Subject: Benchtop soldering robot, new design

We build bench machines for electronics assembly and sell them through dealers. Small contract assemblers keep asking for a robot that solders through-hole pins, and we'd like to offer one: about 300 a year, at a middle price.

The iron has to reach joints from almost any side. We need travels of 300 mm across, 300 mm front to back and 100 mm up and down, plus 300 degrees of turn. Speeds are 500 mm/s level, 250 mm/s vertical and 360 degrees/s turning. It should carry 12 kg of fixture and boards, and a 1 kg tool besides the iron. The tip should repeat within 0.05 mm. The iron's lean must be adjustable from 15 to 35 degrees off upright without losing the taught point, and the tip must give at least 3 mm if a board sits high.

It uses the 150 W iron that our dealers stock (14 mm handle) and its controller, 96 x 130 x 226 mm. Wire is 0.6 to 1.2 mm on 500 g reels, fed at up to 40 mm/s. The tip must be cleaned without an operator. Each machine ships with a fixture for a 128 x 140 x 1.6 mm board, solder side up, located by its two 3.1 mm tooling holes.

With everything attached it must fit a bench space 750 mm wide, 800 mm deep and 700 mm high, and weigh no more than 55 kg. Customers have 230 V sockets and 6 bar air in 6 mm tube. Solder and flux will drop on it. The emergency stop must take power off the motors, and the iron must not fall when power goes.

Dealers do the repairs, so fuses and motor drivers must be reachable with the machine standing on its bench.

We are a machining and sheet-metal shop. Tooling has to pay for itself on one year's machines, and two fitters assemble everything with hand tools.

## Design

**What has to move**

The load that decides the layout is the 12 kg on the work side. Soldering itself needs only a few newtons; the rest is acceleration, and keeping a hot tip still at the end of a long reach.

I consider three layouts. A moving bridge over a fixed table would drag posts, beam and head along on every stroke, about 15 kg by my estimate, and would need driving on both sides. A moving table with its carriage is about 1 kg empty and 13 kg full, so the table takes the front-to-back axis.

The head could hang from an arm on one post. With a 20 x 80 mm hollow post (second moment 43,800 mm⁴ the weak way) and a 7.5 kg head 400 mm out, the moment is 30 N m. Over 333 mm of post that tilts the arm by 30,000 x 333 / (69,000 x 43,800) = 0.0033 rad, or 1.3 mm at the head, and it changes along the travel. With a post at each end, the same weight bends a 520 mm beam of 1.37 million mm⁴ by about 0.002 mm. So it's a fixed bridge.

The posts bolt to the outside of the base's flanks. That leaves the full 520 mm between them for travel, table and tip cleaner.

**Belts and motors**

A screw of 10 mm lead would turn at 3,000 rpm for 500 mm/s, where an open-loop stepper has little torque left. A 20-tooth, 3 mm pitch pulley moves a belt 60 mm a turn, so 500 rpm is enough. A 1.2 N m motor on its 9.55 mm pitch radius holds 125 N, and I count on 70 N running. The full table then accelerates at 70 / 13 = 5.4 m/s² and reaches speed in 23 mm. The head, 7.5 kg with reel and tool, gets 9.3 m/s². X and Y share motor, pulley, idler and tensioner.

Each long axis has two 12 mm rails with two blocks on each. The blocks span 115.4 mm, so 300 mm of travel needs 415.4 mm, and I take 435 mm rails. Urethane bumpers meet the carriages beyond the range.

Z carries about 3 kg, or 29 N. A 0.7 N m motor on a 40 mm per turn belt holds 110 N and gives 65 N running, which leaves 36 N to accelerate upward. A belt doesn't hold by itself, so this motor has a power-off brake. One rail is enough here: 95.4 mm of blocks plus 100 mm of travel on 200 mm of rail.

For R, a 0.4 N m motor drives through a 3:1 belt, giving 1.2 N m holding and 0.75 running. A 1 kg tool 50 mm off the axis needs 0.16 N m to reach 360 degrees/s in 0.1 s. A cross pin on the shaft meets a stop pin at 168.5 degrees either way, so the leads can't wind up.

**The long shaft**

Only a shaft leaves the closed head; the slide, belts and bearings stay inside, away from flux. With Z at the top, the hub that holds the iron still clears the head's floor by 5 mm, and this makes the shaft 225 mm long.

It is 12 mm ground steel in two angular-contact bearings 31 mm apart. The tip is 290 mm below the lower one. Bending over the free 135 mm and between the bearings comes to about 0.036 mm per newton at the tip. A 1 kg tool at tip height and the full 9.3 m/s² bends it by about 0.33 mm; the iron adds its own share, and both have to settle. That is the price of a slim head; if it spoils the repeatability, shaft and bearings have to grow. With a heavy tool the controller's X ramps are set to 3 m/s², which cuts the tool's bend to 0.33 x 3 / 9.3 = 0.11 mm and still reaches full speed in 42 mm. The tip then waits before each joint; how long is to be tested.

The iron hangs from an arc of 121 mm radius about its own tip. Sliding the arc under two screws changes the lean from 13 to 42 degrees, and the tip would stay on the R axis if the screws fitted closely in both slot and hub. A plain hinge at the shaft would move the taught point with every adjustment. A small sprung slide gives the iron 4 mm of overtravel.

**Base, bridge and dropped solder**

A welded base would need machining after welding, on a machine big enough for all of it. I use two 22 mm aluminium flanks and two steel cross members, 40 x 20 mm, joined by screws and dowels. Where the cross members meet the flanks and the Y bed, one dowel of each pair sits in a slot that points at the other, so their distance needn't be exact.

The Y rails lie on a 10 mm aluminium bed across the cross members. With 128 N halfway between them, the bed sags about 0.055 mm and the cross members 0.026 mm, 0.08 mm in all. The sprung iron absorbs that.

A folded 2 mm steel cover, 93 mm wide, runs over the Y rails, and the carriage reaches round its edges to carry the table. The X carriage reaches round a strip in front of the beam in the same way.

Beam, posts and strip are aluminium extrusions. At 156 m of beam a year, a die is tooling that can pay back, and it gives the hollow chords and belt channel without milling. The beam's ends set the bridge square, so they are milled. The carriages, the Z slide, the table and the head's back plate are milled 6061. The console, the rear box and the covers over head and Y axis are laser-cut, folded steel. The R shaft, its spacers and the idlers are turned. Guides, motors, drivers, motion card, pendant and iron are bought, so a dealer can replace them.

**Wire, air and cables**

The feeder rides on the head, so its tube to the needle needs slack for Z and R but none for X. A knurled 20 mm roller at 290 degrees/s feeds 50 mm/s, and 0.25 N m gives 25 N at its rim. A sprung bearing presses the wire against it, and that grip sets how much of the push arrives.

A sponge needs water and an operator, and air is already on the bench. A nozzle blows the tip clean over a waste drawer at the left end of X. Silicone plugs close the drawer's ends, and a second jet blows along it to chill falling solder.

The head's leads rise in the left post and pass through a cable chain on the beam. X's leads come down the right post. The heater controller hangs on the left post.

**Assembly and service**

A bench press isn't a hand tool, so the shop first presses all press-fitted pins, bearings, bushes, clinch nuts, standoffs and earth studs into the bare parts. The idlers reach the fitters on their tensioners, the pinch lever with its roller, and the R spindle in its housing.

The fitters join the frame on its dowels, build the Y axis on it, add console, rear panel and bottom plate, then posts and beam, then the head from the carriage outward. The deck panels go on after the cables.

Each panel is held by three screws through its flank. The right one uncovers the drivers, the left one the fuse board. The cleaner stands on the left panel, so it and its air tubes have to come along.

**Check against the request**

- Travels of 300, 300 and 100 mm and 300 degrees of turn: met. The cleaner takes the left end of X, so a wide panel can use about 287 mm. The tip's lowest point is 31 mm below the table top, so only 69 mm of Z is useful over a bare table, and each fixture's program sets its own soft limits.
- Speeds: met by the drive figures above; to be tested at full load.
- 12 kg and 1 kg: met on drive force. Mounting the extra tool is missed: it needs its own bracket, which the model doesn't have. The buyer has to name the tool first; then the bracket's place on the hub, clear of iron, needle and head, can be worked out.
- 0.05 mm repeatability: not shown. The motors have no encoders, and the shaft is the soft member: 0.05 / 0.036 = 1.4 N of side pull at the tip uses it all up. Drag and friction have to be worked out, then tested.
- Lean 13 to 42 degrees: range met, taught point missed. The slot leaves the M4 screws 0.15 mm each way and the hub's holes another 0.25 mm, so the tip can shift by 0.4 / sin 3.5° = 6.6 mm; the arc needs close-fitting guides. Give: met, 4 mm along the iron, which is 4 x cos 35° = 3.3 mm upward at the steepest lean asked for.
- Wire: met at 50 mm/s, and 1.2 mm wire passes the needle's 1.3 mm bore; the push through the tube is to be tested.
- Unattended tip cleaning: provided; its effect is to be tested.
- Iron, controller and board: all have their mounts, and the first two are met. The fixture assumes tooling holes 116 x 112 mm apart and parts up to 10 mm tall; the buyer has to confirm both.
- Space: met without the enclosure, to be checked with it. The machine is 662 mm wide with the controller, about 705 mm deep from the pendant's cord to the cables behind, with room left for the mains plug, and about 620 mm high, slightly more with a reel.
- Mass: met without the enclosure, at about 48 kg; to be checked once that is designed.
- 230 V and 6 bar air in 6 mm tube: met, with a 6 A inlet for 2.5 A, a 6 mm union and an 8 bar valve.
- Dropped solder and flux: covers are fitted, but they have open slots, and long-term wear is to be tested.
- Emergency stop: the brake closes at once and the drivers lose power 0.1 s later; to be tested.
- Iron held when power goes: the brake closes without power, but must hold 29 N x 6.4 mm = 0.19 N m. Its torque has yet to be specified; its holding is to be tested.
- Service on the bench: met. The drivers' inner screws lie 6 mm under the fixed bed and need a long ball-ended key, and three of the five drivers have to be tilted out from under a cross member.
- Hand tools: met. What needs a bench press comes pressed up from the shop, and the rest is nearly all screws. Whether two fitters manage 300 a year has to be worked out.
- Tooling and price: not costed; release needs quotes for the dies and a priced parts list.

The front is open, with no guard round a tip at 400 °C. Guarding is therefore missed. Before release the machine has to get an interlocked enclosure, within the bench space and the 7 kg left under the mass limit. Its panels, its door and the door switch's place in the stop circuit have to be worked out, and so have the ways through it for air, cables, reel and waste drawer. The model still lacks this enclosure.

design.py (build123d, millimetres) builds the pieces and their assembly, and ends with product, the parts list, where each made piece names the folder of its shop programs. Its other words: bodies: what moves as one, the first standing still; joins: how the copies of a body hold; joints: a tree, each at 0 in the pose drawn; stops: copies that meet at the end of a range; loops: pins that close a linkage; couples: gears, screws, belts and cables; springs: their two ends; cables: drawn only; order: each copy with the way it comes from, and how far; show: about six seconds of the product at work; carries: the load of its use; yearly: how many are made in a year; spec: the ratings, loads, sizes and flows of such a product; drives: what moves each axis; tools: tool points with their payload. Part 1 of 5:

FILE: design.py
"""Benchtop soldering robot, 300 x 300 x 100 mm: table (Y), bridge (X), lifting and turning iron (Z, R), wire feed."""
import math
from contextlib import contextmanager

from build123d import *


# ---- Directions and screw holes
RIGHT, LEFT, BACK, FRONT, UP, DOWN = (1, 0, 0), (-1, 0, 0), (0, 1, 0), (0, -1, 0), (0, 0, 1), (0, 0, -1)
CUT = Mode.SUBTRACT
PITCH = {3: 0.5, 4: 0.7, 5: 0.8, 6: 1, 8: 1.25, 12: 1, 16: 1}
CLEARANCE = {3: 3.4, 4: 4.5, 5: 5.5, 6: 6.6, 8: 9}
COUNTERBORE = {3: 6.5, 4: 8, 6: 11}
LEAD_IN, CLINCH_HOLE = 0.5, 4.2  # the hole of M3 self-clinching nuts and standoffs
DOWEL_HOLE, DOWEL_SLIP, DOWEL_IN = {3: 2.98, 4: 3.98}, 4.02, 8  # a joint's 4 x 12 dowels: tight in one piece, a slip fit in the other
SLIP_DEPTH, DOWEL_TRAVEL = 6, 0.5  # blind slip fits; a dowel's room to each side in a slot
SHEET = 1.5


def grid(xs, ys, zs):
    return [(x, y, z) for x in xs for y in ys for z in zs]


def both(half, middle=0):
    return (middle - half, middle + half)


# ---- Base
BASE_W, BASE_D, DECK_Z, FLOOR_Z = 520, 540, 105, 15
SIDE_T, DECK_T, DECK_SEAM, DECK_FRONT, DECK_GAP = 22, 10, 120, 1, 0.2
HALF_W, INNER_W, DECK_REAR = BASE_W / 2, BASE_W / 2 - SIDE_T, BASE_D - SHEET
NOSE, CREASE, CONSOLE_LIP = (-48, 66), (-35, 45), -5
CONSOLE_LINE = [(0, DECK_Z), NOSE, CREASE, (CREASE[0], FLOOR_Z - SHEET), (CONSOLE_LIP, FLOOR_Z - SHEET)]
SIDE_X = HALF_W - SIDE_T / 2
CONSOLE_SCREW_Y = (-23, -12)
CROSS_W, CROSS_H, CROSS_Y, CROSS_BOLT, CROSS_DOWEL = 40, 20, (85, 390), 7, 15
CROSS_Z = DECK_Z - DECK_T - CROSS_H / 2
CROSS_BOLT_Y = [y for middle in CROSS_Y for y in both(CROSS_BOLT, middle)]
CROSS_DOWEL_Y, CROSS_SLOT_Y = zip(*(both(CROSS_DOWEL, middle) for middle in CROSS_Y))
SIDE_SLOTS = {side: grid([-side * SIDE_T / 2], CROSS_SLOT_Y, [CROSS_Z]) for side in (-1, 1)}
BED_SCREW_X, BED_DOWEL_X, DECK_SCREW_Y = both(50) + both(90), both(110), (40, 240, 520)
BED_DOWEL, BED_SLOT = grid(BED_DOWEL_X, CROSS_Y[1:], [-DECK_T])
BOTTOM_T, BOTTOM_SCREW_Y, REAR_SCREW_Z = 2, (20, 270, 520), (35, 85)
REAR_SCREWS = grid(both(SIDE_X), REAR_SCREW_Z, [0])
FOOT_D, FOOT_H, FOOT_Y = 20, FLOOR_Z - BOTTOM_T, (45, 500)

# ---- Console controls: across, and down the slope or above the bench
BUTTON_PITCH, BUTTON_FIRST, BUTTON_ROW, BUTTON_HOLE = 35.5, 32.5, -25.5, 16.2
BUTTON_X = [BUTTON_FIRST + k * BUTTON_PITCH for k in range(4)] + [223]
STOP_X = BUTTON_FIRST + 4 * BUTTON_PITCH
KEYPAD_AT, KEYPAD_W, KEYPAD_H, KEYPAD_SCREWS = (-185.5, -28.5), 85, 34, grid(both(48.5), both(14.5), [0])
ROCKER_X, ROCKER_Z, ROCKER_CUT = (-205, -167), 29.5, (22, 19)
USB_AT, USB_SCREWS = (143, 28), grid(both(12), [0], [0])
DSUB_AT, DSUB_SCREWS = (197, 27), grid(both(12.5), [0], [0])  # DE-9 shell
JACK_POST_H, PLUG_EAR_T = 5, 5

# ---- Electrics on the bottom plate and the rear panel
SUPPLY_AT, SUPPLY_SCREWS = (-40, 320), grid(both(25), both(75), [0])
DRIVER_X, DRIVER_Y, DRIVER_SCREWS = 170, [115 + 82 * k for k in range(5)], grid(both(56), [0], [0])
CARD_AT, CARD_SCREWS = (0, 140), grid(both(75), both(50), [0])
BOARD_AT, BOARD_W, BOARD_D, BOARD_T, BOARD_HOLE, BOARD_SCREWS = (-178, 250), 110, 80, 1.6, 3.2, grid(both(50), both(35), [0])
STANDOFF_H = 10 - BOTTOM_T
VALVE_AT, VALVE_SCREWS = (-110, 450), grid(both(14), [0], [0])
EARTH_STUDS, CONSOLE_EARTH_AT, REAR_EARTH_AT, FRAME_EARTH_X = grid([20 * k - 210 for k in range(4)], [450], [0]), (-135, -16), (150, 30), -180
EARTH_STUD_D, EARTH_WASHER_T = 4, 1
INLET_AT, INLET_SCREWS = (180, 60), grid(both(20), [0], [0])
FAN_AT, FAN_SCREWS = (-80, 55), grid(both(25), both(25), [0])  # 60 mm fan
AIR_IN_AT, AIR_OUT_AT, GLAND_AT = (110, 32), (135, 72), (222, 78)

# ---- Bridge
POST_W, POST_D, POST_Y, POST_TOP, CAP_T = 20, 80, 420, 454, 2
POST_WALL, POST_FACE = 4, 10
POST_X, POST_BORE_Y = HALF_W + POST_W / 2, (POST_FACE, POST_D - POST_WALL)
POST_BOLTS, POST_DOWELS = [(y, z) for y in (18, 46) for z in (35, 85)], [(32, 25), (32, 95)]
POST_WAY_Y, POST_WAY_Z, POST_PORT_Z, POST_PORT_D, HEAD_PORT_D = (54, 76), (47, 73), 350, 10, 12  # cable ways
CAP_SCREWS = grid(both(5), [POST_FACE / 2], [0])
BEAM_Y, BEAM_Z, BEAM_H = 445, 418, 80
BEAM_D = POST_Y + POST_D - BEAM_Y
CHANNEL_W, CHANNEL_D, WEB_T, BEAM_WALL = 28, 25, 10, 5
BEAM_PORTS, BEAM_DOWELS = [(y, z) for y in both(28) for z in (-5, -30)], [(y, -30) for y in both(16)]
STRIP_H, STRIP_T, STRIP_SCREW_X, STRIP_SCREW_Z = 60, 3, 274, 17.5

# ---- Axes: where each stands and how far it goes from there
HEAD_X, TABLE_Y, SLIDE_Z = -109, 172, 145
X_RANGE, Y_RANGE, Z_RANGE, R_RANGE = (-78, 222), (-60, 240), (-80, 20), (-150, 150)
X_RAIL_AT, Y_RAIL_AT, Z_RAIL_AT = (at + sum(span) / 2 for at, span in ((HEAD_X, X_RANGE), (TABLE_Y, Y_RANGE), (SLIDE_Z, Z_RANGE)))

# ---- Guides and belt drives (x along the travel, y across, z off the mounting face)
LONG_RAIL, SHORT_RAIL, RAIL_PITCH, RAIL_SEAT = 435, 200, 25, 3.5  # MGN12
RAIL_W, RAIL_H, SHOULDER_W, SHOULDER_H, LIP_H = 12, 8, 4, 1.5, 2  # rails are pushed against a shoulder, blocks against a lip
BLOCK_L, BLOCK_W, BLOCK_H, BLOCK_HOLES, BLOCK_THREAD = 45.4, 27, 13, 20, 3.5  # MGN12H
LONG_RAIL_SCREWS, SHORT_RAIL_SCREWS = [50 * k for k in range(-4, 5)], (-87.5, -37.5, 37.5, 87.5)
X_RAILS, Y_RAILS, Z_RAIL = both(20), both(28), 22
CARRIAGE_L, CARRIAGE_BLOCKS, SLIDE_L, SLIDE_BLOCKS = 116, both(35), 92, both(25)
CARRIAGE_TOP, HEAD_SEAT = 23, 20
SENSOR_GAP, Z_FLAG_AT, SENSOR_SCREWS = 13.5, 41, grid([0], both(9.75), [0])
X_SENSOR = (HEAD_X + X_RANGE[1] + CARRIAGE_L / 2 + SENSOR_GAP, -27)
Y_SENSOR = (TABLE_Y + Y_RANGE[0] - CARRIAGE_L / 2 - SENSOR_GAP, Y_RAILS[0])
X_SENSOR_EYE = (BEAM_Y - 7, BEAM_Z + X_SENSOR[1] - 4.5)
Y_SENSOR_EYE = (-Y_SENSOR[1], Y_SENSOR[0] - 11.5)
Z_SENSOR = (SLIDE_Z + Z_RANGE[1] + Z_FLAG_AT + SENSOR_GAP, -18)
BUFFER_D, BUMPER_L, BUFFER_STUD, SPACER_STUD, SPACER_THREAD = 10, 10, 5.5, 8, 10
BUMPER_Z, Y_BUMPER_X, Y_BUMPER_SPACER, X_BUMPER_SPACER = 19, both(19), 16, 75  # met end on by the carriages; they give 3 at full speed and load
BUFFER_L = 15  # the Z stop pins stand higher than the guide blocks that meet them
Z_BUFFERS = grid(both((SHORT_RAIL + BUFFER_D) / 2, Z_RAIL_AT), [Z_RAIL], [0])
Z_RAIL_DOWELS = grid(both(75, Z_RAIL_AT), [Z_RAIL + (RAIL_W + 3) / 2], [0])
FLAG_T, FLAG_L, FLAG_SCREWS = 1, SENSOR_GAP + 1.5, grid([0], (6, 12), [18])
MOTOR57_SCREWS, MOTOR57_PILOT = grid(both(23.57), both(23.57), [0]), 38.1  # NEMA 23
MOTOR42_SCREWS, MOTOR42_PILOT = grid(both(15.5), both(15.5), [0]), 22  # NEMA 17
PILOT_PLAY, MOTOR_SHAFT_L, FLAT = 0.2, 24, 0.5
PULLEY_GAP, HUB_L, BELT_LOW = 3, 7.5, 2
WIDE_R, WIDE_BELT, WIDE_BACK, WIDE_LEAD = 9.17, 15, 1.2, 60  # HTD 3M, 20 teeth
FINE_R, FINE_BELT, FINE_BACK, FINE_LEAD = 6.11, 9, 0.8, 40  # GT2, 20 teeth
LARGE_R, R_RATIO, R_CENTRES = 18.85, 3, 48.3  # GT2, 60 teeth, belt 180 long
X_IDLER, X_MOTOR, Y_IDLER, Y_MOTOR, Z_IDLER, Z_MOTOR, Z_BELT = -215, 215, 70, 464, 16, 166, -6
BEARINGS = {623: (3, 5.2, 10, 4), 684: (4, 5.6, 9, 4), 685: (5, 6.9, 11, 5), 7001: (12, 17.1, 28, 8)}  # bore, inner ring, outside, width
IDLER_PIN, Z_IDLER_PIN = (5, 5, 6.8, 5, 10.5), (4, 6, 5.5, 2.5, 8.5)  # diameter, root, collar's diameter, collar, journal
IDLER_FLANGE, Z_IDLER_FLANGE, PIN_TIGHT, RING_TIGHT = 2.8, 1.8, 0.03, 0.006  # bearing seats k5 and M7
TENSIONER_X, TENSIONER_H, TENSIONER_SCREWS, JACK_Z = (-40, -14), 24.5, grid([-27], both(7.5), [0]), 9.5
Z_TENSIONER_X, Z_TENSIONER_Z, Z_TENSIONER_T, Z_TENSIONER_SCREWS, Z_TENSION = (-5, 26), (12, 32), 6, grid([21], [0], (17, 27)), 1.5
CLAMP_BACK, CLAMP_JAW, CLAMP_PAD, PAD_DIMPLE, CLAMP_SCREWS = 4.5, 3, 4, 1, grid(both(9), [-1.5], [0])
X_CLAMP_AT, Y_CLAMP_AT, Z_CLAMP_AT, WIDE_CLAMP_TOP, FINE_CLAMP_TOP = 20, 5, -24, 21, 15.5
WIDE_TEETH, FINE_TEETH = (7, 3, 2.1, 1.3), (6, 2, 1.2, 0.8)  # teeth held at each end of the belt, pitch, groove's width and depth
WIDE_GRIP, FINE_GRIP = (count * pitch for count, pitch, *_ in (WIDE_TEETH, FINE_TEETH))
Y_GROOVE, Y_RELIEF = 19.5, 38
X_ARM_L, X_ARM_TOP, X_ARM_Y = 42, 31, both(35.5)
X_ARM_SCREWS, X_ARM_DOWELS = grid((-12, 9), X_ARM_Y, [0]), grid([16.5], X_ARM_Y, [0])

# ---- Y cover, table and fixture
Y_COVER_W, Y_COVER_H, Y_COVER_Y, Y_SKIRT, Y_CAP_T = 93, 27.5, (9, 499), 7, 3
END_BLOCK_D, SIDE_STRIP_T, SIDE_STRIP_H, Y_COVER_T = 14, 4, 10, 2
END_BLOCK_Y = (Y_COVER_Y[0] + END_BLOCK_D / 2, Y_COVER_Y[1] - END_BLOCK_D / 2)
END_BLOCK_W, END_BLOCK_H = Y_COVER_W - 2 * SIDE_STRIP_T, Y_COVER_H - Y_COVER_T
END_BOLT_X, Y_COVER_SCREW_X, Y_CAP_SCREWS, SIDE_STRIP_SCREW_Z = both(28), both(35), grid(both(34), [0], [12]), 5
Y_CAP_CORNER_SCREWS = grid(both(39.5), [0], [22])
TABLE_W, TABLE_D, TABLE_T, TABLE_LOW = 150, 120, 8, 32
TABLE_SCREWS, TABLE_DOWELS = grid(both(52.5), both(37.5), [0]), grid([-25], both(37.5), [0])
TABLE_GRID = grid([25 * k - 62.5 for k in range(6)], [25 * k - 50 for k in range(5)], [0])
NEST_AT, NEST_W, NEST_D, NEST_T, NEST_SCREWS = (-23, -7), 165, 198, 8, grid((-62.5, 12.5), both(50), [0])
FIXTURE_W, FIXTURE_D, FIXTURE_T, FIXTURE_PLAY = 132, 164, 18, 0.2
STOP_LEG, STOP_W, STOP_T, STOP_R, STOP_SCREWS = 16, 10, 6, 2, [(-10, 6, 0), (6, -10, 0)]
STOP_LEAD_IN, NEST_PINS = 2, grid(both(58), [-15], [0])  # the pins are off the middle, so the fixture seats one way only
BUSH_BORE, BUSH_D, BUSH_L, BUSH_HOLE = 5, 8, 8, 7.97  # DIN 179 A5 x 8
HANDLE_L, HANDLE_OUT, HANDLE_BAR, HANDLE_T, HANDLE_Z = 86, 27, 10, 12, 11
HANDLE_SCREWS = grid([0], both((HANDLE_L - HANDLE_BAR) / 2 - 1), [0])
LATCH_X, LATCH_Y, LATCH_W, LATCH_REACH, LATCH_TOP, LATCH_FIN = both(37), 76, 11, 13, 4.5, 12
LATCH_FOOT_D, LATCH_LIFT, LATCH_LEAD_IN, LATCH_SHOULDER, LATCH_SPRING_D, INSERT_L = 7, 0.3, 0.6, 10, 5.5, 6
WORK_W, WORK_D, WORK_T = 128, 140, 1.6
WORK_PINS = [(-58, -60, 0), (58, 52, 0)]  # they take the board one way only

# ---- Head: from the middle of the lower front edge of its back plate
HEAD_Y, HEAD_Z = 404, 377
HEAD_W, HEAD_D, HEAD_H, HEAD_SHEET, HEAD_R = 78, 124, 226, 1.2, 10
PLATE_W, PLATE_T, HEAD_FLOOR_T = HEAD_W - 2 * HEAD_SHEET, 10, 3
COVER_SCREW_Z, HEAD_FLOOR_SCREWS = (25, 147, 162, 208), grid(both(30), [PLATE_T / 2], [0])
SHAFT_X, SHAFT_Y, SHAFT_D = -15, -94, 12
BOX_X, BOX_BACK, BOX_Z, BOX_SLANT = (-110, 37), 98, (99, 200), (20, 16)
BOX_SPACERS, HEAD_PORT, SPACER_L = grid((-30, 10), [PLATE_T], [127]), (27, PLATE_T, 127), 85
LEAD_PORT, LEAD_PORT_D, CHAIN_PORT, CHAIN_PORT_D, LID_PLAY = (-98.5, PLATE_T, 154), 14, (-41, 80, BOX_Z[1]), 20, 0.4
TERMINAL_AT, TERMINAL_SCREWS = (-72, PLATE_T + SHEET, 128), grid(both(29), [0], [0])

# ---- R axis: from the shaft's centre on the underside of its shelf
SHELF_W, SHELF_T, SHELF_BACK, SHELF_SCREW_X = 42, 10, -SHAFT_Y - CARRIAGE_TOP, both(7.5)
SHELF_TONGUE, SHELF_PLAY, UPRIGHT_W, UPRIGHT_H, UPRIGHT_SCREW_Z = 2, 0.02, 23, 35, 30
TONGUE_RELIEF = 0.3  # the tongue stays off the groove's floor, so the shelf seats on its upright alone
BEARING_D, BEARING_W, BEARING_GAP, BEARING_PILOT, LIP_D = *BEARINGS[7001][2:], 23, 2, 23
LOWER_BEARING = BEARING_PILOT - 2 * BEARING_W - BEARING_GAP
HOUSING_L, HOUSING_SCREWS, STOP_PIN_R = 40, grid(both(12.5), both(12.5), [0]), 17.5
COLLAR_L, SLEEVE_D, CROSS_PIN_Z, R_TENSION = 12, 16, LOWER_BEARING - 6.5, 1
LARGE_PULLEY_Z = PULLEY_GAP + HUB_L
VANE_Z = LARGE_PULLEY_Z + FINE_BELT + 3 + 8
VANE_R, VANE_SECTOR = 21, (R_RANGE[1] - 10, 180)
SHAFT_ENDS, SHAFT_THREAD, PULLEY_FLAT = (-186, 39), 8.5, VANE_Z - 8
OUTER_SPACER, INNER_SPACER = (BEARING_D - 0.2, 24, BEARING_GAP), (SLEEVE_D, SHAFT_D + 0.2, BEARING_GAP)  # outside, bore, length
PULLEY_SPACER, STOP_COLLAR = (SLEEVE_D, SHAFT_D + 0.2, LARGE_PULLEY_Z - BEARING_PILOT), (SLEEVE_D, SHAFT_D + 0.05, COLLAR_L)
R_POST_W, R_POST_Y, R_POST_H, R_POST_SCREWS = 14, (28, 36), 35, grid(both(4), [32], [0])

# ---- Iron: from the tip, which lies on the R axis
TIP_Z, LEAN, IRON_D, OVERTRAVEL = 194, 15, 14, 4
ARC_R, ARC_ENDS, ARC_W, ARC_SLOT, ARC_SCREW_ANGLE = 121, (-30.5, 19), 21, 4.3, 3.5  # about the tip
ARC_ROWS, ARC_EYE_D, ARC_EYE_ANGLES = both(6.5, ARC_R), 2, (-31, -14.5)
ARC_Y, TONGUE_T = (-33.5, -28.5), 6
ARC_NUT = (23, 5, 10)
HUB_W, HUB_Z, TONGUE_Z, HUB_SCREW_Z = 24, (137, 155), 109, 149
HUB_FLAT = both(3.5, SHAFT_ENDS[0] + HUB_SCREW_Z - HUB_Z[0])
SPRING_WIRE, IRON_SPRING_D, PINCH_SPRING_D = 0.5, 5, 4
IRON_PLATE_Y, IRON_PLATE_W, IRON_PLATE_Z, IRON_PLATE_EYES = (ARC_Y[1], -23), 26, (44, 131), (60, 94)
HOLDER_W, HOLDER_Y, HOLDER_Z, HOLDER_SCREW_Z = 24, (-13, 12), (44, 94), (56, 82)
MINI_RAIL, MINI_RAIL_Z, MINI_BLOCK_Z, MINI_BLOCK_HOLES, MINI_BLOCK_THREAD = 40, 74, 76, (10, 15), 3  # MGN9C
SPRING_AT, LOWER_LUG, UPPER_LUG = (21, -23), (49, 54), (77, 82)
ROD_X, ROD_D, ROD_Z, ROD_CLAMP_Z = -24.5, 4, (22, 86), 48
SWIVEL_D, SWIVEL_L, SWIVEL_Z, LINK_T = 8, 14, 26.5, 2
NEEDLE_ANGLE, NEEDLE_REACH, TUBE_D = 53.5, 39, 3
COLLET_Z, COLLET_THREAD, COLLET_L = 45, 4, 7

# ---- Wire feeder: from the middle of its motor's face
FEEDER_AT, FEEDER_X, FEEDER_D, FEEDER_Z = (-73, -34, 151), (-27, 25), 28, (-21, 29)
FEEDER_WALL, WIRE_X, WIRE_Y, ROLLER_D, ROLLER_HUB, ROLLER_Y = 8, -10.5, -19, 20, 16, (8.5, 16.5, 22)
LEVER_X, LEVER_BAR, LEVER_Z, PIVOT_Z, LEVER_SWING = -15, 8, (-10, 25.5), 22, 5.4
PINCH_PIN, ROLLER_FILLET = (3 + RING_TIGHT, 11.5, 5, 1), 0.6  # shank, its length, head, its height
PIVOT_X, PIVOT_D, PIVOT_SHOULDER, LEVER_PLAY, POCKET_Z = -15.5, 4, 10, 0.3, (-11.5, 26.2)
PIVOT_SUNK = PIVOT_SHOULDER - LEVER_BAR - LEVER_PLAY  # the shoulder seats in a counterbore and leaves the lever its end play
POCKET_LEFT, KNOB_Z, RELEASE_Z, PINCH_SPRING_L = -22, -5.5, 11, 8
WIRE_GUIDE_D, WIRE_GUIDE_HOLE, WIRE_BORE, NIP_GAP, FITTING_THREAD = 3, 3.1, 1.5, 5, 5.2
INLET_GUIDE, OUTLET_GUIDE = (FEEDER_Z[1] - NIP_GAP, 5, 2, 0, 4), (8.5, 4.1, 3.5, 2.6, 0)  # stem, collar's diameter and length, funnels at nose and collar
FEEDER_MOTOR_SCREWS = [(-15.5, 0, 15.5), (15.5, 0, -15.5)]
FEEDER_COVER_SCREWS = [(-22, 0, -14), (20, 0, 19), (16, 0, -3)]
FEEDER_SIDE_SCREWS, FEEDER_FOOT_SCREWS, BRACKET_T = grid([0], (-19, -7), [2]), grid((3, 15), [0], (-8, 12)), 3
ARM_LEAN, ARM_L, ARM_W, ARM_T, ARM_ROOT, ARM_SCREWS = 15, 57, 10, 5, (2.5, -FEEDER_D, 19), grid([0], [0], (0, 7))
SPINDLE_D, SPINDLE_L, SPINDLE_THREAD, KEEPER_AT, KEEPER_TURN = 8, 72, 9, 68, 25  # for 500 g reels, 55 to 63 wide with a 20 bore
LEAD_CLAMP_W, LEAD_CLAMP_H, LEAD_AT, LEAD_CLAMP_SCREWS = 19, 10, (-36, -24), grid([0], (-14, -7), [-16.5])
CONNECTOR_D, CONNECTOR_L, CONNECTOR_M, CONNECTOR_THREAD = 11, 22, 9, 4  # M9 x 0.5 circular connector

# ---- Cable chain, 10 x 25 inside
CHAIN_PITCH, CHAIN_TURN, CHAIN_H, CHAIN_W, CHAIN_LINKS = 16, 18, 15, 32, 42
CHAIN_START, CHAIN_Y, CHAIN_END = -238, 484, 43
CHAIN_LOW, CHAIN_HIGH = BEAM_Z + (BEAM_H + CHAIN_H) / 2, HEAD_Z + BOX_Z[1] + CHAIN_H / 2
CHAIN_LAID, CHAIN_IN_BEND = 18, 26
CHAIN_FOOT_SCREWS, CHAIN_HEAD_SCREWS = grid([2], both(9), [0]), grid([21], both(5), [0])

# ---- Temperature controller, tip cleaner, pendant
STATION_W, STATION_D, STATION_H, STATION_Y, STATION_Z = 96, 130, 226, 392, 150
STATION_SCREWS, STATION_OUTLET = grid([0], (12, 120), (25, 190)), (-37, STATION_D, POST_PORT_Z - STATION_Z)
STATION_POST_SCREWS = [(y, z) for y in (22, 46) for z in (190, 320)]
CLEANER_AT, CLEANER_W, CLEANER_L, CLEANER_H, CLEANER_WALL, CLEANER_FOOT = (-210, 268), 40, 136, 70, 2, 12
CLEANER_MOUTH, HOOD_H, DRAWER_ENDS = (both(15), (8, 70)), CLEANER_H + 0.5, (4.5, CLEANER_L - 2)
DRAWER_MOUTH, PLUG_T, PLUG_SQUEEZE, PLUG_PORT, CURTAIN_JET = (11, 56), 6, 0.2, 7, 0.6
CLEANER_SCREWS, CLEANER_LOCK = grid([0], (-7.5, CLEANER_L + 7.5), [0]), (10, 78)
NOZZLE_Z, NOZZLE_BLOCK, NOZZLE_SCREW_X, NOZZLE_RISE, NOZZLE_BEND, NOZZLE_TURN, NOZZLE_END = 44, (22, 10, 14), both(7.5), 26, 10, 118, 10
NOZZLE_D, NOZZLE_WALL = 4, 0.8
CURTAIN_AT, THROTTLE_AT = (-9, 0, 14), (-14, 0, 62)
PENDANT_AT, PENDANT_L, PENDANT_H, PENDANT_GRIP, PENDANT_HEAD, PENDANT_WAIST = (170, 32), 228, 25, 78, 110, (112, 132)


def shifted(points, x=0, y=0, z=0):
    return [(p[0] + x, p[1] + y, p[2] + z) for p in points]


def seen_from(frame, points):
    """Points of a frame in the coordinates that the frame stands in."""
    return [tuple((frame * Pos(p)).position) for p in points]


def on_arc(degrees, r=ARC_R):
    return (r * math.sin(math.radians(degrees)), 0, r * math.cos(math.radians(degrees)))


def block_screws(blocks, rails, z):
    return [p for x in blocks for y in rails for p in grid(both(BLOCK_HOLES / 2, x), both(BLOCK_HOLES / 2, y), [z])]


# ---- Frames of the sub-assemblies
BENCH = Location()
SLOPE = Plane((0, 0, DECK_Z), RIGHT, (0, NOSE[1] - DECK_Z, -NOSE[0])).location
APRON = Plane((0, CREASE[0], 0), RIGHT, FRONT).location
REAR = Plane((0, BASE_D, 0), LEFT, BACK).location
FLOOR, DECK = Pos(0, 0, FLOOR_Z), Pos(0, 0, DECK_Z)
ALONG_Y, ALONG_Z = Rot(0, 0, 90), Plane((0, 0, 0), UP, FRONT).location
BEAM = Plane((0, BEAM_Y, BEAM_Z), RIGHT, FRONT).location
TABLE = Pos(0, TABLE_Y, DECK_Z + TABLE_LOW)
FIXTURE = TABLE * Pos(*NEST_AT, TABLE_T + NEST_T)
LATCHES = dict(enumerate([FIXTURE * Rot(0, 0, turn) * Pos(x, -LATCH_Y, FIXTURE_T) for turn in (0, 180) for x in LATCH_X], 1))
HEAD = Pos(HEAD_X, HEAD_Y, HEAD_Z)
SHELF = HEAD * Pos(SHAFT_X, SHAFT_Y, SLIDE_Z - SHELF_T / 2)
WRIST = Pos(HEAD_X + SHAFT_X, HEAD_Y + SHAFT_Y, TIP_Z)
IRON, NEEDLE = WRIST * Rot(0, LEAN, 0), WRIST * Rot(0, -NEEDLE_ANGLE, 0)
FEEDER = HEAD * Pos(FEEDER_AT)
IRON_SOCKET = FEEDER * Pos(*LEAD_AT, FEEDER_Z[0] - 8)
STATION = Pos(-HALF_W - POST_W - BRACKET_T, STATION_Y, STATION_Z)
CLEANER, PENDANT = DECK * Pos(CLEANER_AT), DECK * Pos(PENDANT_AT)
NOZZLE_AIM = math.degrees(math.atan2(WRIST.position.X + X_RANGE[0] - CLEANER_AT[0], WRIST.position.Y - CLEANER_AT[1] + NOZZLE_BLOCK[1] / 2))
HUB_SCREWS = [on_arc(a) for a in both(ARC_SCREW_ANGLE)]
IRON_PLATE_SCREWS = [on_arc(a, r) for a in both(ARC_SCREW_ANGLE) for r in ARC_ROWS]
SPOOL_ARM = Pos(ARM_ROOT) * Rot(0, -ARM_LEAN, 0)
DRAWER_SIDES = [Location(), Pos(0, sum(DRAWER_ENDS)) * Rot(0, 0, 180)]
TRAY_SCREWS = [p for y in DRIVER_Y for p in shifted(DRIVER_SCREWS, DRIVER_X, y)] + shifted(VALVE_SCREWS, *VALVE_AT)
HOOD_NUTS = grid(NOZZLE_SCREW_X, [0], [NOZZLE_Z]) + [THROTTLE_AT, CURTAIN_AT]
LINK_ENDS = seen_from(Rot(0, LEAN, 0), [(ROD_X, 0, SWIVEL_Z)]) + seen_from(Rot(0, -NEEDLE_ANGLE, 0), [(0, 0, NEEDLE_REACH)])


# ---- Features
def profile(axis, corners, span, mode=Mode.ADD):
    """An outline, drawn across the axis and extruded along it; a corner's third number is its radius."""
    plane, way = {"x": (Plane.YZ, RIGHT), "y": (Plane.XZ, BACK), "z": (Plane.XY, UP)}[axis]
    with BuildSketch(Plane(Vector(way) * min(span), plane.x_dir, plane.z_dir)) as sketch:
        Polygon(*[c[:2] for c in corners], align=None)
        for u, v, radius in sorted((c for c in corners if c[2:] and c[2]), key=lambda c: c[2]):
            fillet(sketch.vertices().sort_by_distance((u, v, 0))[0], radius)
    extrude(sketch.sketch, abs(span[1] - span[0]), dir=way, mode=mode)


def pad(xs, ys, zs, radius=0, axis="z", mode=Mode.ADD):
    """An extruded rectangle between the given limits, its corners rounded about the axis."""
    us, vs, span = {"x": (ys, zs, xs), "y": (xs, zs, ys), "z": (xs, ys, zs)}[axis]
    profile(axis, [(us[0], vs[0], radius), (us[1], vs[0], radius), (us[1], vs[1], radius), (us[0], vs[1], radius)], span, mode)


def pocket(xs, ys, zs, radius=0, axis="z"):
    pad(xs, ys, zs, radius, axis, CUT)


def mirrored(half):
    """The whole outline from its right half."""
    return half + [(-c[0], *c[1:]) for c in reversed(half)]


def turned(corners):
    """An outline of (radius, z), revolved about z."""
    with BuildSketch(Plane.XZ) as sketch:
        Polygon(*corners, align=None)
    revolve(sketch.sketch, Axis.Z)


def bosses(d, points, way, length, mode=Mode.ADD):
    with Locations([Plane(p, z_dir=way).location for p in points]):
        Cylinder(d / 2, length, align=(Align.CENTER, Align.CENTER, Align.MIN), mode=mode)


def holes(d, points, way, depth):
    bosses(d, points, way, depth, CUT)


def slots(w, travel, points, along, way, depth):
    """Slots that let a screw go so far to each side."""
    with BuildSketch(*[Plane(p, along, way) for p in points]) as sketch:
        SlotCenterToCenter(2 * travel, w)
    extrude(sketch.sketch, depth, dir=way, mode=CUT)


def sinks(d, bore, points, way):
    """A 90 degree countersink or lead-in from d down to the bore."""
    with Locations([Plane(p, z_dir=way).location for p in points]):
        Cone(d / 2, bore / 2, (d - bore) / 2, align=(Align.CENTER, Align.CENTER, Align.MIN), mode=CUT)


def seat(d, points, way, depth):
    """A bore with its lead-in."""
    holes(d, points, way, depth)
    sinks(d + 2 * LEAD_IN, d, points, way)


def tapped(m, points, way, depth):
    """A blind thread, with the tap drill's hole three pitches deeper."""
    holes(m, points, way, depth)
    holes(m - PITCH[m], points, way, depth + 3 * PITCH[m])


def dowel_seats(points, way):
    seat(DOWEL_HOLE[4], points, way, DOWEL_IN + 1.5)


def dowel_slots(points, along, way):
    """The second dowel of a pair lies in a slot that points at the first: it sets the angle and leaves their distance free."""
    slots(DOWEL_SLIP, DOWEL_TRAVEL, points, along, way, SLIP_DEPTH)
    with BuildSketch(*[Plane(p, along, way) for p in points]) as mouth:
        SlotCenterToCenter(2 * DOWEL_TRAVEL, DOWEL_SLIP + 2 * LEAD_IN)
    extrude(mouth.sketch, LEAD_IN, taper=45, mode=CUT)


def rail_shoulders(rails, middle):
    """Limits along and across the travel of the shoulder outside each long rail."""
    return [(both(LONG_RAIL / 2, middle), both(SHOULDER_W / 2, y + math.copysign(RAIL_W + SHOULDER_W, y) / 2)) for y in rails]


def counterbored(m, points, way, depth, sunk):
    holes(CLEARANCE[m], points, way, depth)
    holes(COUNTERBORE[m], points, way, sunk)


def countersunk(m, points, way, depth):
    holes(CLEARANCE[m], points, way, depth)
    sinks(2.24 * m, CLEARANCE[m], points, way)  # ISO 10642


def window(frame, at, w, h, radius=0.5, depth=SHEET):
    """A cut-out that goes down from a frame's face."""
    with BuildSketch(Plane(frame)) as sketch:
        with Locations(at):
            RectangleRounded(w, h, radius)
    extrude(sketch.sketch, -depth, mode=CUT)


def hexagon(flats, zs, mode=Mode.ADD):
    with BuildSketch(Plane.XY.offset(zs[0])) as sketch:
        RegularPolygon(flats / 2, 6, major_radius=False)
    extrude(sketch.sketch, zs[1] - zs[0], mode=mode)


def sheet_faces(line, t, r):
    """Both faces of a sheet that lies to the left of a line and is bent to radius r at its corners."""
    ways = [(Vector(b) - Vector(a)).normalized() for a, b in zip(line, line[1:])]
    near, far = [], []
    for p, a, b in zip(line, ways[:1] + ways, ways + ways[-1:]):
        turn, across = a.cross(b).Z, Vector(UP).cross(a + b) * (t / (1 + a.dot(b)))
        radii = (0, 0) if abs(turn) < 1e-6 else (r + t, r) if turn > 0 else (r, r + t)
        near.append((*p, radii[0]))
        far.append((p[0] + across.X, p[1] + across.Y, radii[1]))
    return near, far


def folded(axis, line, span, t=SHEET, r=SHEET):
    near, far = sheet_faces(line, t, r)
    profile(axis, near + far[::-1], span)


# ---- Base
def side_member(side):
    """A flank of the base, with the console's nose; side is -1 on the left and 1 on the right."""
    outer, inward = side * SIDE_T / 2, (-side, 0, 0)
    nose = sheet_faces(CONSOLE_LINE, SHEET, SHEET)[1]
    crest = nose[0][0] + (DECK_Z - nose[0][1]) * NOSE[0] / (NOSE[1] - DECK_Z)
    with BuildPart() as part:
        profile("x", [(crest, DECK_Z), (*nose[1][:2], 2), (nose[2][0] + 0.3, nose[2][1], 9), (*nose[3][:2], 2), (DECK_REAR, FLOOR_Z), (DECK_REAR, DECK_Z)], both(SIDE_T / 2))
        pocket(both(SIDE_T / 2), [POST_Y + y for y in POST_WAY_Y], POST_WAY_Z, 6, "x")
        counterbored(6, grid([outer], CROSS_BOLT_Y, [CROSS_Z]), inward, SIDE_T, 7)
        seat(DOWEL_SLIP, grid([-outer], CROSS_DOWEL_Y, [CROSS_Z]), (side, 0, 0), SLIP_DEPTH)
        dowel_slots(SIDE_SLOTS[side], BACK, (side, 0, 0))
        dowel_seats([(outer, POST_Y + y, z) for y, z in POST_DOWELS], inward)
        holes(CLEARANCE[4], grid([outer], DECK_SCREW_Y, [DECK_Z - DECK_T / 2]), inward, SIDE_T)
        tapped(6, [(outer, POST_Y + y, z) for y, z in POST_BOLTS], inward, 14)
        tapped(4, grid([0], CONSOLE_SCREW_Y + BOTTOM_SCREW_Y, [FLOOR_Z]), UP, 10)
        tapped(6, grid([0], FOOT_Y, [FLOOR_Z]), UP, 12)
        tapped(4, grid([0], [DECK_REAR], REAR_SCREW_Z), FRONT, 10)
    return part.part


def make_left_side():
    return side_member(-1)


def make_right_side():
    return side_member(1)


def make_cross_member():
    with BuildPart() as part:
        pad(both(INNER_W), both(CROSS_W / 2), both(CROSS_H / 2))
        tapped(4, [(FRAME_EARTH_X, 0, -CROSS_H / 2)], UP, 9)
        holes(CLEARANCE[4], grid(BED_SCREW_X, [0], [CROSS_H / 2]), DOWN, CROSS_H)
        dowel_seats(grid(BED_DOWEL_X, [0], [CROSS_H / 2]), DOWN)
        for side in (-1, 1):
            tapped(6, grid([side * INNER_W], both(CROSS_BOLT), [0]), (-side, 0, 0), 11.5)
            dowel_seats(grid([side * INNER_W], both(CROSS_DOWEL), [0]), (-side, 0, 0))
    return part.part


def deck_panel(left, right):
    """A length of the deck, with a bevel along each seam."""
    profile("y", [(left, -DECK_T), (right, -DECK_T), (right, -LEAD_IN), (right - LEAD_IN, 0), (left + LEAD_IN, 0), (left, -LEAD_IN)], (DECK_FRONT, DECK_REAR))


def deck_lid(side):
    """It lies on the cross members, held by screws through the flank, and lifts off over the fuses (left) or the drivers (right)."""
    deck_panel(*sorted((side * INNER_W, side * (DECK_SEAM + DECK_GAP))))
    tapped(4, grid([side * INNER_W], DECK_SCREW_Y, [-DECK_T / 2]), (-side, 0, 0), 9.5)


def make_left_deck():
    with BuildPart() as part:
        deck_lid(-1)
        holes(3, shifted(CLEANER_SCREWS, *CLEANER_AT), DOWN, DECK_T)
    return part.part


def make_right_deck():
    with BuildPart() as part:
        deck_lid(1)
    return part.part


def make_y_bed():
    """The middle of the deck, which carries the whole Y axis."""
    with BuildPart() as part:
        deck_panel(*both(DECK_SEAM - DECK_GAP))
        for along, across in rail_shoulders(Y_RAILS, Y_RAIL_AT):
            pad(across, along, (0, SHOULDER_H))
        tapped(4, grid(BED_SCREW_X, CROSS_Y, [-DECK_T]), UP, 6.1)
        seat(DOWEL_SLIP, [BED_DOWEL], UP, SLIP_DEPTH)
        dowel_slots([BED_SLOT], RIGHT, UP)
        seat(MOTOR57_PILOT + PILOT_PLAY, [(0, Y_MOTOR, -DECK_T)], UP, DECK_T)
        holes(3, seen_from(ALONG_Y, shifted(grid(LONG_RAIL_SCREWS, Y_RAILS, [0]), Y_RAIL_AT) + shifted(SENSOR_SCREWS, *Y_SENSOR)), DOWN, DECK_T)
        seat(9, [(*Y_SENSOR_EYE, 0)], DOWN, DECK_T)
        holes(4, seen_from(ALONG_Y, shifted(MOTOR57_SCREWS, Y_MOTOR) + shifted(TENSIONER_SCREWS, Y_IDLER)) + grid(END_BOLT_X, END_BLOCK_Y, [0]), DOWN, DECK_T)
    return part.part


def make_console():
    with BuildPart() as part:
        folded("x", CONSOLE_LINE, both(HALF_W))
        inward = -Plane(SLOPE).z_dir
        holes(BUTTON_HOLE, seen_from(SLOPE, grid(BUTTON_X + [STOP_X], [BUTTON_ROW], [0])), inward, SHEET)
        holes(CLEARANCE[3], seen_from(SLOPE, shifted(KEYPAD_SCREWS, *KEYPAD_AT)), inward, SHEET)
        window(SLOPE, KEYPAD_AT, KEYPAD_W + 0.6, KEYPAD_H + 0.6, 1)
        for x in ROCKER_X:
            window(APRON, (x, ROCKER_Z), *ROCKER_CUT)
        holes(CLEARANCE[4], grid(both(SIDE_X), CONSOLE_SCREW_Y, [FLOOR_Z]), DOWN, SHEET)
        holes(EARTH_STUD_D, [(*CONSOLE_EARTH_AT, FLOOR_Z)], DOWN, SHEET)
        window(APRON, USB_AT, 15, 8)
        window(APRON, DSUB_AT, 18.5, 10)
        holes(CLEARANCE[3], seen_from(APRON, shifted(USB_SCREWS, *USB_AT) + shifted(DSUB_SCREWS, *DSUB_AT)), BACK, SHEET)
    return part.part


def make_bottom_plate():
    with BuildPart() as part:
        pad(both(HALF_W), (CONSOLE_LIP + 0.5, BASE_D), (-BOTTOM_T, 0), 2)
        holes(CLEARANCE[4], grid(both(SIDE_X), BOTTOM_SCREW_Y, [0]) + shifted(SUPPLY_SCREWS, *SUPPLY_AT), DOWN, BOTTOM_T)
        holes(EARTH_STUD_D, EARTH_STUDS, DOWN, BOTTOM_T)
        holes(CLEARANCE[6], grid(both(SIDE_X), FOOT_Y, [0]), DOWN, BOTTOM_T)
        holes(CLINCH_HOLE, shifted(CARD_SCREWS, *CARD_AT) + shifted(BOARD_SCREWS, *BOARD_AT) + TRAY_SCREWS, DOWN, BOTTOM_T)
        for k in range(-7, 8):  # air inlets
            window(BENCH, (12 * k, 35), 4, 40, 1.5, BOTTOM_T)
    return part.part


def make_rear_panel():
    with BuildPart() as part:
        pad(both(HALF_W), (FLOOR_Z, DECK_Z), (-SHEET, 0), 1)
        holes(CLEARANCE[4], REAR_SCREWS + shifted(FAN_SCREWS, *FAN_AT), DOWN, SHEET)
        holes(EARTH_STUD_D, [(*REAR_EARTH_AT, 0)], DOWN, SHEET)
        holes(12.3, [(*at, 0) for at in (AIR_IN_AT, AIR_OUT_AT, GLAND_AT)], DOWN, SHEET)
        holes(CLINCH_HOLE, shifted(INLET_SCREWS, *INLET_AT), DOWN, SHEET)
        window(BENCH, INLET_AT, 28, 32, 2)  # IEC 60320 C14 with fuse
        for k in range(-3, 4):  # fan grille
            window(BENCH, (FAN_AT[0] + 7 * k, FAN_AT[1]), 4, 2 * round(math.sqrt(27**2 - (7 * k) ** 2)), 1.5)
    return part.part


# ---- Y axis
def block_lip(rail):
    """A carriage's datum edge, against the outer sides of one rail's blocks."""
    pad(both(CARRIAGE_L / 2), both(SHOULDER_W / 2, rail + (BLOCK_W + SHOULDER_W) / 2), (BLOCK_H - LIP_H, BLOCK_H))


def make_y_carriage():
    """Its two walls rise round the edges of the Y cover and carry the table."""
    top = CARRIAGE_TOP + 1
    with BuildPart() as part:
        profile("x", mirrored([(CHANNEL_W / 2, WIDE_CLAMP_TOP), (CHANNEL_W / 2, BLOCK_H), (56.5, BLOCK_H), (56.5, TABLE_LOW), (48.5, TABLE_LOW), (48.5, Y_GROOVE), (43.5, Y_GROOVE), (43.5, top)]), both(CARRIAGE_L / 2))
        block_lip(Y_RAILS[1])
        pocket((-CARRIAGE_L, Y_RELIEF - CARRIAGE_L / 2), both(CHANNEL_W / 2 - 0.5), (BLOCK_H, top), 6)  # passes the tensioner
        counterbored(3, block_screws(CARRIAGE_BLOCKS, Y_RAILS, top), DOWN, top - BLOCK_H, top - HEAD_SEAT)
        countersunk(3, shifted(CLAMP_SCREWS, Y_CLAMP_AT, 0, top), DOWN, top - WIDE_CLAMP_TOP)
        tapped(4, seen_from(ALONG_Y, shifted(TABLE_SCREWS, z=TABLE_LOW)), DOWN, 8)
        tapped(3, seen_from(Pos(-CARRIAGE_L / 2, Y_SENSOR[1]) * Rot(0, 0, 180), FLAG_SCREWS), RIGHT, 6)
    return part.part


def make_tensioner():
    """The idler hangs from its arm; a jack screw draws it along its slots"""
    with BuildPart() as part:
        profile("y", [(TENSIONER_X[0], 0), (TENSIONER_X[1], 0), (TENSIONER_X[1], Y_GROOVE), (7, Y_GROOVE), (7, TENSIONER_H), (-20, TENSIONER_H), (-20, 17), (TENSIONER_X[0], 17)], both(12.5))
        slots(CLEARANCE[4], 2.5, TENSIONER_SCREWS, RIGHT, UP, TENSIONER_H)
        seat(5, [(0, 0, Y_GROOVE)], UP, TENSIONER_H - Y_GROOVE)
        tapped(4, [(TENSIONER_X[0], 0, JACK_Z)], RIGHT, 12)
    return part.part


def make_z_tensioner():
    """It lies in a pocket of the head plate; a jack screw under the head draws it and the idler down"""
    with BuildPart() as part:
        pad(Z_TENSIONER_X, (0, Z_TENSIONER_T), Z_TENSIONER_Z, 2.5, "y")
        slots(CLEARANCE[3], Z_TENSION, Z_TENSIONER_SCREWS, UP, BACK, Z_TENSIONER_T)
        seat(4, [(-Z_BELT, 0, Z_IDLER)], BACK, Z_TENSIONER_T)
        tapped(3, [(0, Z_TENSIONER_T / 2, Z_TENSIONER_Z[0])], UP, 10)
    return part.part


def idler(r, flange, belt, bearing_d, bearing_w):
    """A flanged roller; two bearings go in from one end, against a lip."""
    top, rim, bore = belt + 3, r + flange, (bearing_d - RING_TIGHT) / 2
    lip, hole = top / 2 - bearing_w, bearing_d / 2 - 1
    with BuildPart() as part:
        turned([(hole, 0), (rim, 0), (rim, 1), (r, 1), (r, top - 1), (rim, top - 1), (rim, top), (bore + 0.3, top), (bore, top - 0.3), (bore, lip), (hole, lip)])
    return part.part


def make_idler():  # for two 685 bearings
    return idler(WIDE_R, IDLER_FLANGE, WIDE_BELT, *BEARINGS[685][2:])


def make_z_idler():  # for two 684 bearings
    return idler(FINE_R, Z_IDLER_FLANGE, FINE_BELT, *BEARINGS[684][2:])


def shoulder_pin(d, root, collar_d, collar, journal):
    """The root is tight in its hole; the collar bears on the inner rings only."""
    r, tight = (d + RING_TIGHT) / 2, (d + PIN_TIGHT) / 2
    with BuildPart() as part:
        turned([(0, -root), (tight - 0.3, -root), (tight, 0.3 - root), (tight, 0), (collar_d / 2, 0), (collar_d / 2, collar), (r, collar), (r, collar + journal - 0.3), (r - 0.3, collar + journal), (0, collar + journal)])
    return part.part


def make_idler_pin():
    return shoulder_pin(*IDLER_PIN)


def make_z_idler_pin():
    return shoulder_pin(*Z_IDLER_PIN)


def clamp_sides(r, back, play=0):
    return (-CLAMP_BACK - play, round(r + back + CLAMP_JAW, 1) + play)


def belt_clamp(r, back, belt, grip, top, stem=0):
    """It straddles one run of the belt; a set screw behind each of the belt's ends holds a toothed pad in mesh with it."""
    ends = both(grip + LEAD_IN)
    with BuildPart() as part:
        pad(ends, clamp_sides(r, back), (BELT_LOW - 0.5, top))
        if stem:
            pad(ends, both(CLAMP_BACK), (top, top + stem))
        pocket(ends, (r - CLAMP_PAD, r + back), (0, BELT_LOW + belt + 0.2))
        holes(3, grid(both(grip / 2), [-CLAMP_BACK], [BELT_LOW + belt / 2]), BACK, CLAMP_BACK + r - CLAMP_PAD)
        tapped(3, shifted(CLAMP_SCREWS, z=top + stem), DOWN, 6.5)
    return part.part


def make_y_belt_clamp():
    return belt_clamp(WIDE_R, WIDE_BACK, WIDE_BELT, WIDE_GRIP, WIDE_CLAMP_TOP)


def make_x_belt_clamp():  # its stem rises between the guide blocks
    return belt_clamp(WIDE_R, WIDE_BACK, WIDE_BELT, WIDE_GRIP, WIDE_CLAMP_TOP, CHANNEL_D + BLOCK_H - WIDE_CLAMP_TOP)


def make_z_belt_clamp():
    return belt_clamp(FINE_R, FINE_BACK, FINE_BELT, FINE_GRIP, FINE_CLAMP_TOP)


def clamp_pad(belt, count, pitch, groove, depth):
    """The belt's teeth lie in its grooves, and the set screws' tips in the dimples behind."""
    grip = count * pitch
    with BuildPart() as part:
        pad(both(grip + LEAD_IN), (-CLAMP_PAD, 0), (0, belt))
        for k in range(-count, count):
            pocket(both(groove / 2, (k + 0.5) * pitch), (-depth, 0), (0, belt))
        holes(3.1, grid(both(grip / 2), [-CLAMP_PAD], [belt / 2]), BACK, PAD_DIMPLE)
    return part.part


def make_belt_pad():
    return clamp_pad(WIDE_BELT, *WIDE_TEETH)


def make_z_belt_pad():
    return clamp_pad(FINE_BELT, *FINE_TEETH)


def make_home_flag():
    with BuildPart() as part:
        folded("z", [(0, 15.5), (0, -FLAG_T / 2), (FLAG_L, -FLAG_T / 2)], (14, 22), FLAG_T, FLAG_T)
        pad((4, FLAG_L), both(FLAG_T / 2), (9, 14))
        holes(CLEARANCE[3], FLAG_SCREWS, RIGHT, FLAG_T)
    return part.part


def make_y_end_block():
    with BuildPart() as part:
        pad(both(END_BLOCK_W / 2), both(END_BLOCK_D / 2), (0, END_BLOCK_H))
        counterbored(4, grid(END_BOLT_X, [0], [END_BLOCK_H]), DOWN, END_BLOCK_H, 9)
        counterbored(4, [(0, -END_BLOCK_D / 2, JACK_Z)], BACK, END_BLOCK_D, END_BLOCK_D - POST_WALL)
        holes(4, shifted(Y_CAP_SCREWS + grid(Y_BUMPER_X, [0], [BUMPER_Z]), y=-END_BLOCK_D / 2), BACK, END_BLOCK_D)
        tapped(3, shifted(Y_CAP_CORNER_SCREWS, y=-END_BLOCK_D / 2), BACK, 6)
        tapped(3, grid(Y_COVER_SCREW_X, [0], [END_BLOCK_H]), DOWN, 6)
        for side in (-1, 1):
            tapped(3, [(side * END_BLOCK_W / 2, 0, SIDE_STRIP_SCREW_Z)], (-side, 0, 0), 7)
    return part.part


def make_y_end_cap():
    with BuildPart() as part:
        profile("y", mirrored([(Y_COVER_W / 2, 0), (Y_COVER_W / 2, Y_COVER_H, 2 * Y_COVER_T)]), (-Y_CAP_T, 0))
        holes(CLEARANCE[4], Y_CAP_SCREWS, FRONT, Y_CAP_T)
        holes(CLEARANCE[3], Y_CAP_CORNER_SCREWS, FRONT, Y_CAP_T)
    return part.part


def make_y_cover():
    with BuildPart() as part:
        folded("y", mirrored([(Y_COVER_W / 2, Y_COVER_H - Y_SKIRT), (Y_COVER_W / 2, Y_COVER_H)]), Y_COVER_Y, Y_COVER_T, Y_COVER_T)
        holes(CLEARANCE[3], grid(Y_COVER_SCREW_X, END_BLOCK_Y, [Y_COVER_H]), DOWN, Y_COVER_T)
    return part.part

def make_y_side_strip():
    with BuildPart() as part:
        pad(both(SIDE_STRIP_T / 2), Y_COVER_Y, (0, SIDE_STRIP_H))
        holes(CLEARANCE[3], grid([-SIDE_STRIP_T / 2], END_BLOCK_Y, [SIDE_STRIP_SCREW_Z]), RIGHT, SIDE_STRIP_T)
    return part.part


def make_table():
    with BuildPart() as part:
        pad(both(TABLE_W / 2), both(TABLE_D / 2), (0, TABLE_T), 2)
        holes(4, TABLE_GRID, UP, TABLE_T)
        counterbored(4, shifted(TABLE_SCREWS, z=TABLE_T), DOWN, TABLE_T, 4.5)
        seat(DOWEL_HOLE[4], shifted(TABLE_DOWELS, z=TABLE_T), DOWN, TABLE_T)
    return part.part


def fixture_corners():
    """A frame at each corner of the fixture, with x and y pointing away from it."""
    x, y = FIXTURE_W / 2 + FIXTURE_PLAY, FIXTURE_D / 2 + FIXTURE_PLAY
    return [Pos(at) * Rot(0, 0, 90 * k) for k, at in enumerate([(x, y), (-x, y), (-x, -y), (x, -y)])]


def make_nest_plate():
    with BuildPart() as part:
        pad(both(NEST_W / 2, NEST_AT[0]), both(NEST_D / 2, NEST_AT[1]), (0, NEST_T), 2)
        countersunk(4, shifted(NEST_SCREWS, z=NEST_T), DOWN, NEST_T)
        holes(4.1, TABLE_DOWELS, UP, NEST_T)
        seat(DOWEL_SLIP, shifted(NEST_PINS, *NEST_AT, NEST_T), DOWN, NEST_T)
        holes(3, [p for corner in fixture_corners() for p in seen_from(Pos(NEST_AT) * corner, STOP_SCREWS)], UP, NEST_T)
    return part.part


def make_corner_stop(lead_in=STOP_LEAD_IN):
    """Its bevel leads the fixture on to the nest's pins."""
    with BuildPart() as part:
        profile("z", [(0, 0, STOP_R), (-STOP_LEG, 0), (-STOP_LEG, STOP_W, 1), (STOP_W, STOP_W, 2), (STOP_W, -STOP_LEG, 1), (0, -STOP_LEG)], (0, STOP_T))
        if lead_in:
            chamfer([edge for edge in part.edges().group_by(Axis.Z)[-1] if max(edge.center().X, edge.center().Y) < 0.1], lead_in)
        countersunk(3, shifted(STOP_SCREWS, z=STOP_T), DOWN, STOP_T)
    return part.part


def make_fixture():
    with BuildPart() as part:
        pad(both(FIXTURE_W / 2), both(FIXTURE_D / 2), (0, FIXTURE_T), 3)
        pocket(both(FIXTURE_W / 2 - 16), both(WORK_D / 2 - 8), (FIXTURE_T - 10, FIXTURE_T), 9)  # room for the board's parts
        holes(3.05, WORK_PINS, UP, FIXTURE_T)
        seat(BUSH_HOLE, NEST_PINS, UP, BUSH_L + 1.5)
        tapped(5, grid(LATCH_X, both(LATCH_Y), [FIXTURE_T]), DOWN, INSERT_L + 2)
        for side in (-1, 1):
            tapped(4, shifted(HANDLE_SCREWS, side * FIXTURE_W / 2, 0, HANDLE_Z), (-side, 0, 0), 10)
    return part.part


def make_fixture_handle():
    outer, inner = HANDLE_L / 2, HANDLE_L / 2 - HANDLE_BAR - 2
    with BuildPart() as part:
        profile("z", [(0, -outer), (HANDLE_OUT, -outer, 2), (HANDLE_OUT, outer, 2), (0, outer), (0, inner), (HANDLE_OUT - HANDLE_BAR, inner, 6), (HANDLE_OUT - HANDLE_BAR, -inner, 6), (0, -inner)], both(HANDLE_T / 2))
        counterbored(4, shifted(HANDLE_SCREWS, HANDLE_OUT), LEFT, HANDLE_OUT, 10)
    return part.part


def make_board_latch(lead_in=LATCH_LEAD_IN):
    """A spring presses it down; turned by its fin, it rides up on to the board, and a quarter turn either way frees the board."""
    r = LATCH_W / 2
    with BuildPart() as part:
        with BuildSketch(Plane.XY.offset(WORK_T)):
            with Locations((0, (LATCH_REACH - r) / 2)):
                SlotOverall(LATCH_REACH + r, LATCH_W, 90)
        extrude(amount=LATCH_TOP - WORK_T)
        if lead_in:
            chamfer(part.edges().group_by(Axis.Z)[0], lead_in)
        bosses(LATCH_FOOT_D, [(0, 0, WORK_T)], DOWN, WORK_T - LATCH_LIFT)
        pad((-r, 2 - r), (0, LATCH_REACH - r), (LATCH_TOP, LATCH_FIN))
        holes(PIVOT_D + 0.2, [(0, 0, 0)], UP, LATCH_TOP)
    return part.part


def make_latch_spring():
    return coil(LATCH_SPRING_D, SPRING_WIRE, LATCH_SHOULDER - LATCH_TOP)


# ---- Bridge and X axis
def post(side):
    """A hollow extrusion; its bolts go in through the outer wall and bear on the inner one."""
    outer, inner, inward = side * POST_W / 2, -side * POST_W / 2, (-side, 0, 0)
    at_beam = lambda points: [(BEAM_Y - POST_Y - z, BEAM_Z + y) for y, z in points]
    bolts = POST_BOLTS + at_beam(BEAM_PORTS)
    with BuildPart() as part:
        pad(both(POST_W / 2), (0, POST_D), (FLOOR_Z, POST_TOP), 1)
        pocket(both(POST_W / 2 - POST_WALL), POST_BORE_Y, (FLOOR_Z, POST_TOP), 0.5)
        holes(COUNTERBORE[6], [(outer, y, z) for y, z in bolts], inward, POST_WALL)
        holes(CLEARANCE[6], [(outer, y, z) for y, z in bolts], inward, POST_W)
        seat(DOWEL_SLIP, [(inner, y, z) for y, z in POST_DOWELS + at_beam(BEAM_DOWELS)], (side, 0, 0), POST_WALL)
        tapped(4, [(inner, y, z) for y, z in at_beam([(0, BUMPER_Z)])], (side, 0, 0), SPACER_STUD + 2)
        pocket((inner, 0), POST_WAY_Y, POST_WAY_Z, 6, "x")
        holes(POST_PORT_D, [(0, POST_D, POST_PORT_Z)], FRONT, POST_WALL)
        holes(3, grid([side * (STRIP_SCREW_X - POST_X)], [0], both(STRIP_SCREW_Z, BEAM_Z)), BACK, POST_FACE)
        tapped(3, shifted(CAP_SCREWS, z=POST_TOP), DOWN, 7)
        if side < 0:
            jack = [(outer, BEAM_Y - POST_Y + CHANNEL_D - JACK_Z, BEAM_Z)]
            holes(COUNTERBORE[4], jack, inward, POST_WALL)
            holes(CLEARANCE[4], jack, inward, POST_W)
            holes(4, [(outer, y, z) for y, z in STATION_POST_SCREWS], inward, POST_WALL)
        else:
            holes(POST_PORT_D, [(inner, X_SENSOR_EYE[0] - POST_Y, X_SENSOR_EYE[1])], RIGHT, POST_WALL)
    return part.part


def make_left_post():
    return post(-1)


def make_right_post():
    return post(1)


def make_post_cap():
    with BuildPart() as part:
        pad(both(POST_W / 2), (0, POST_D), (0, CAP_T), 1)
        holes(CLEARANCE[3], CAP_SCREWS, UP, CAP_T)
    return part.part


def make_short_post_cap():
    """It leaves the rear of the left post open for the head's cables."""
    with BuildPart() as part:
        pad(both(POST_W / 2), (0, POST_WAY_Y[0]), (0, CAP_T), 1)
        holes(CLEARANCE[3], CAP_SCREWS, UP, CAP_T)
    return part.part
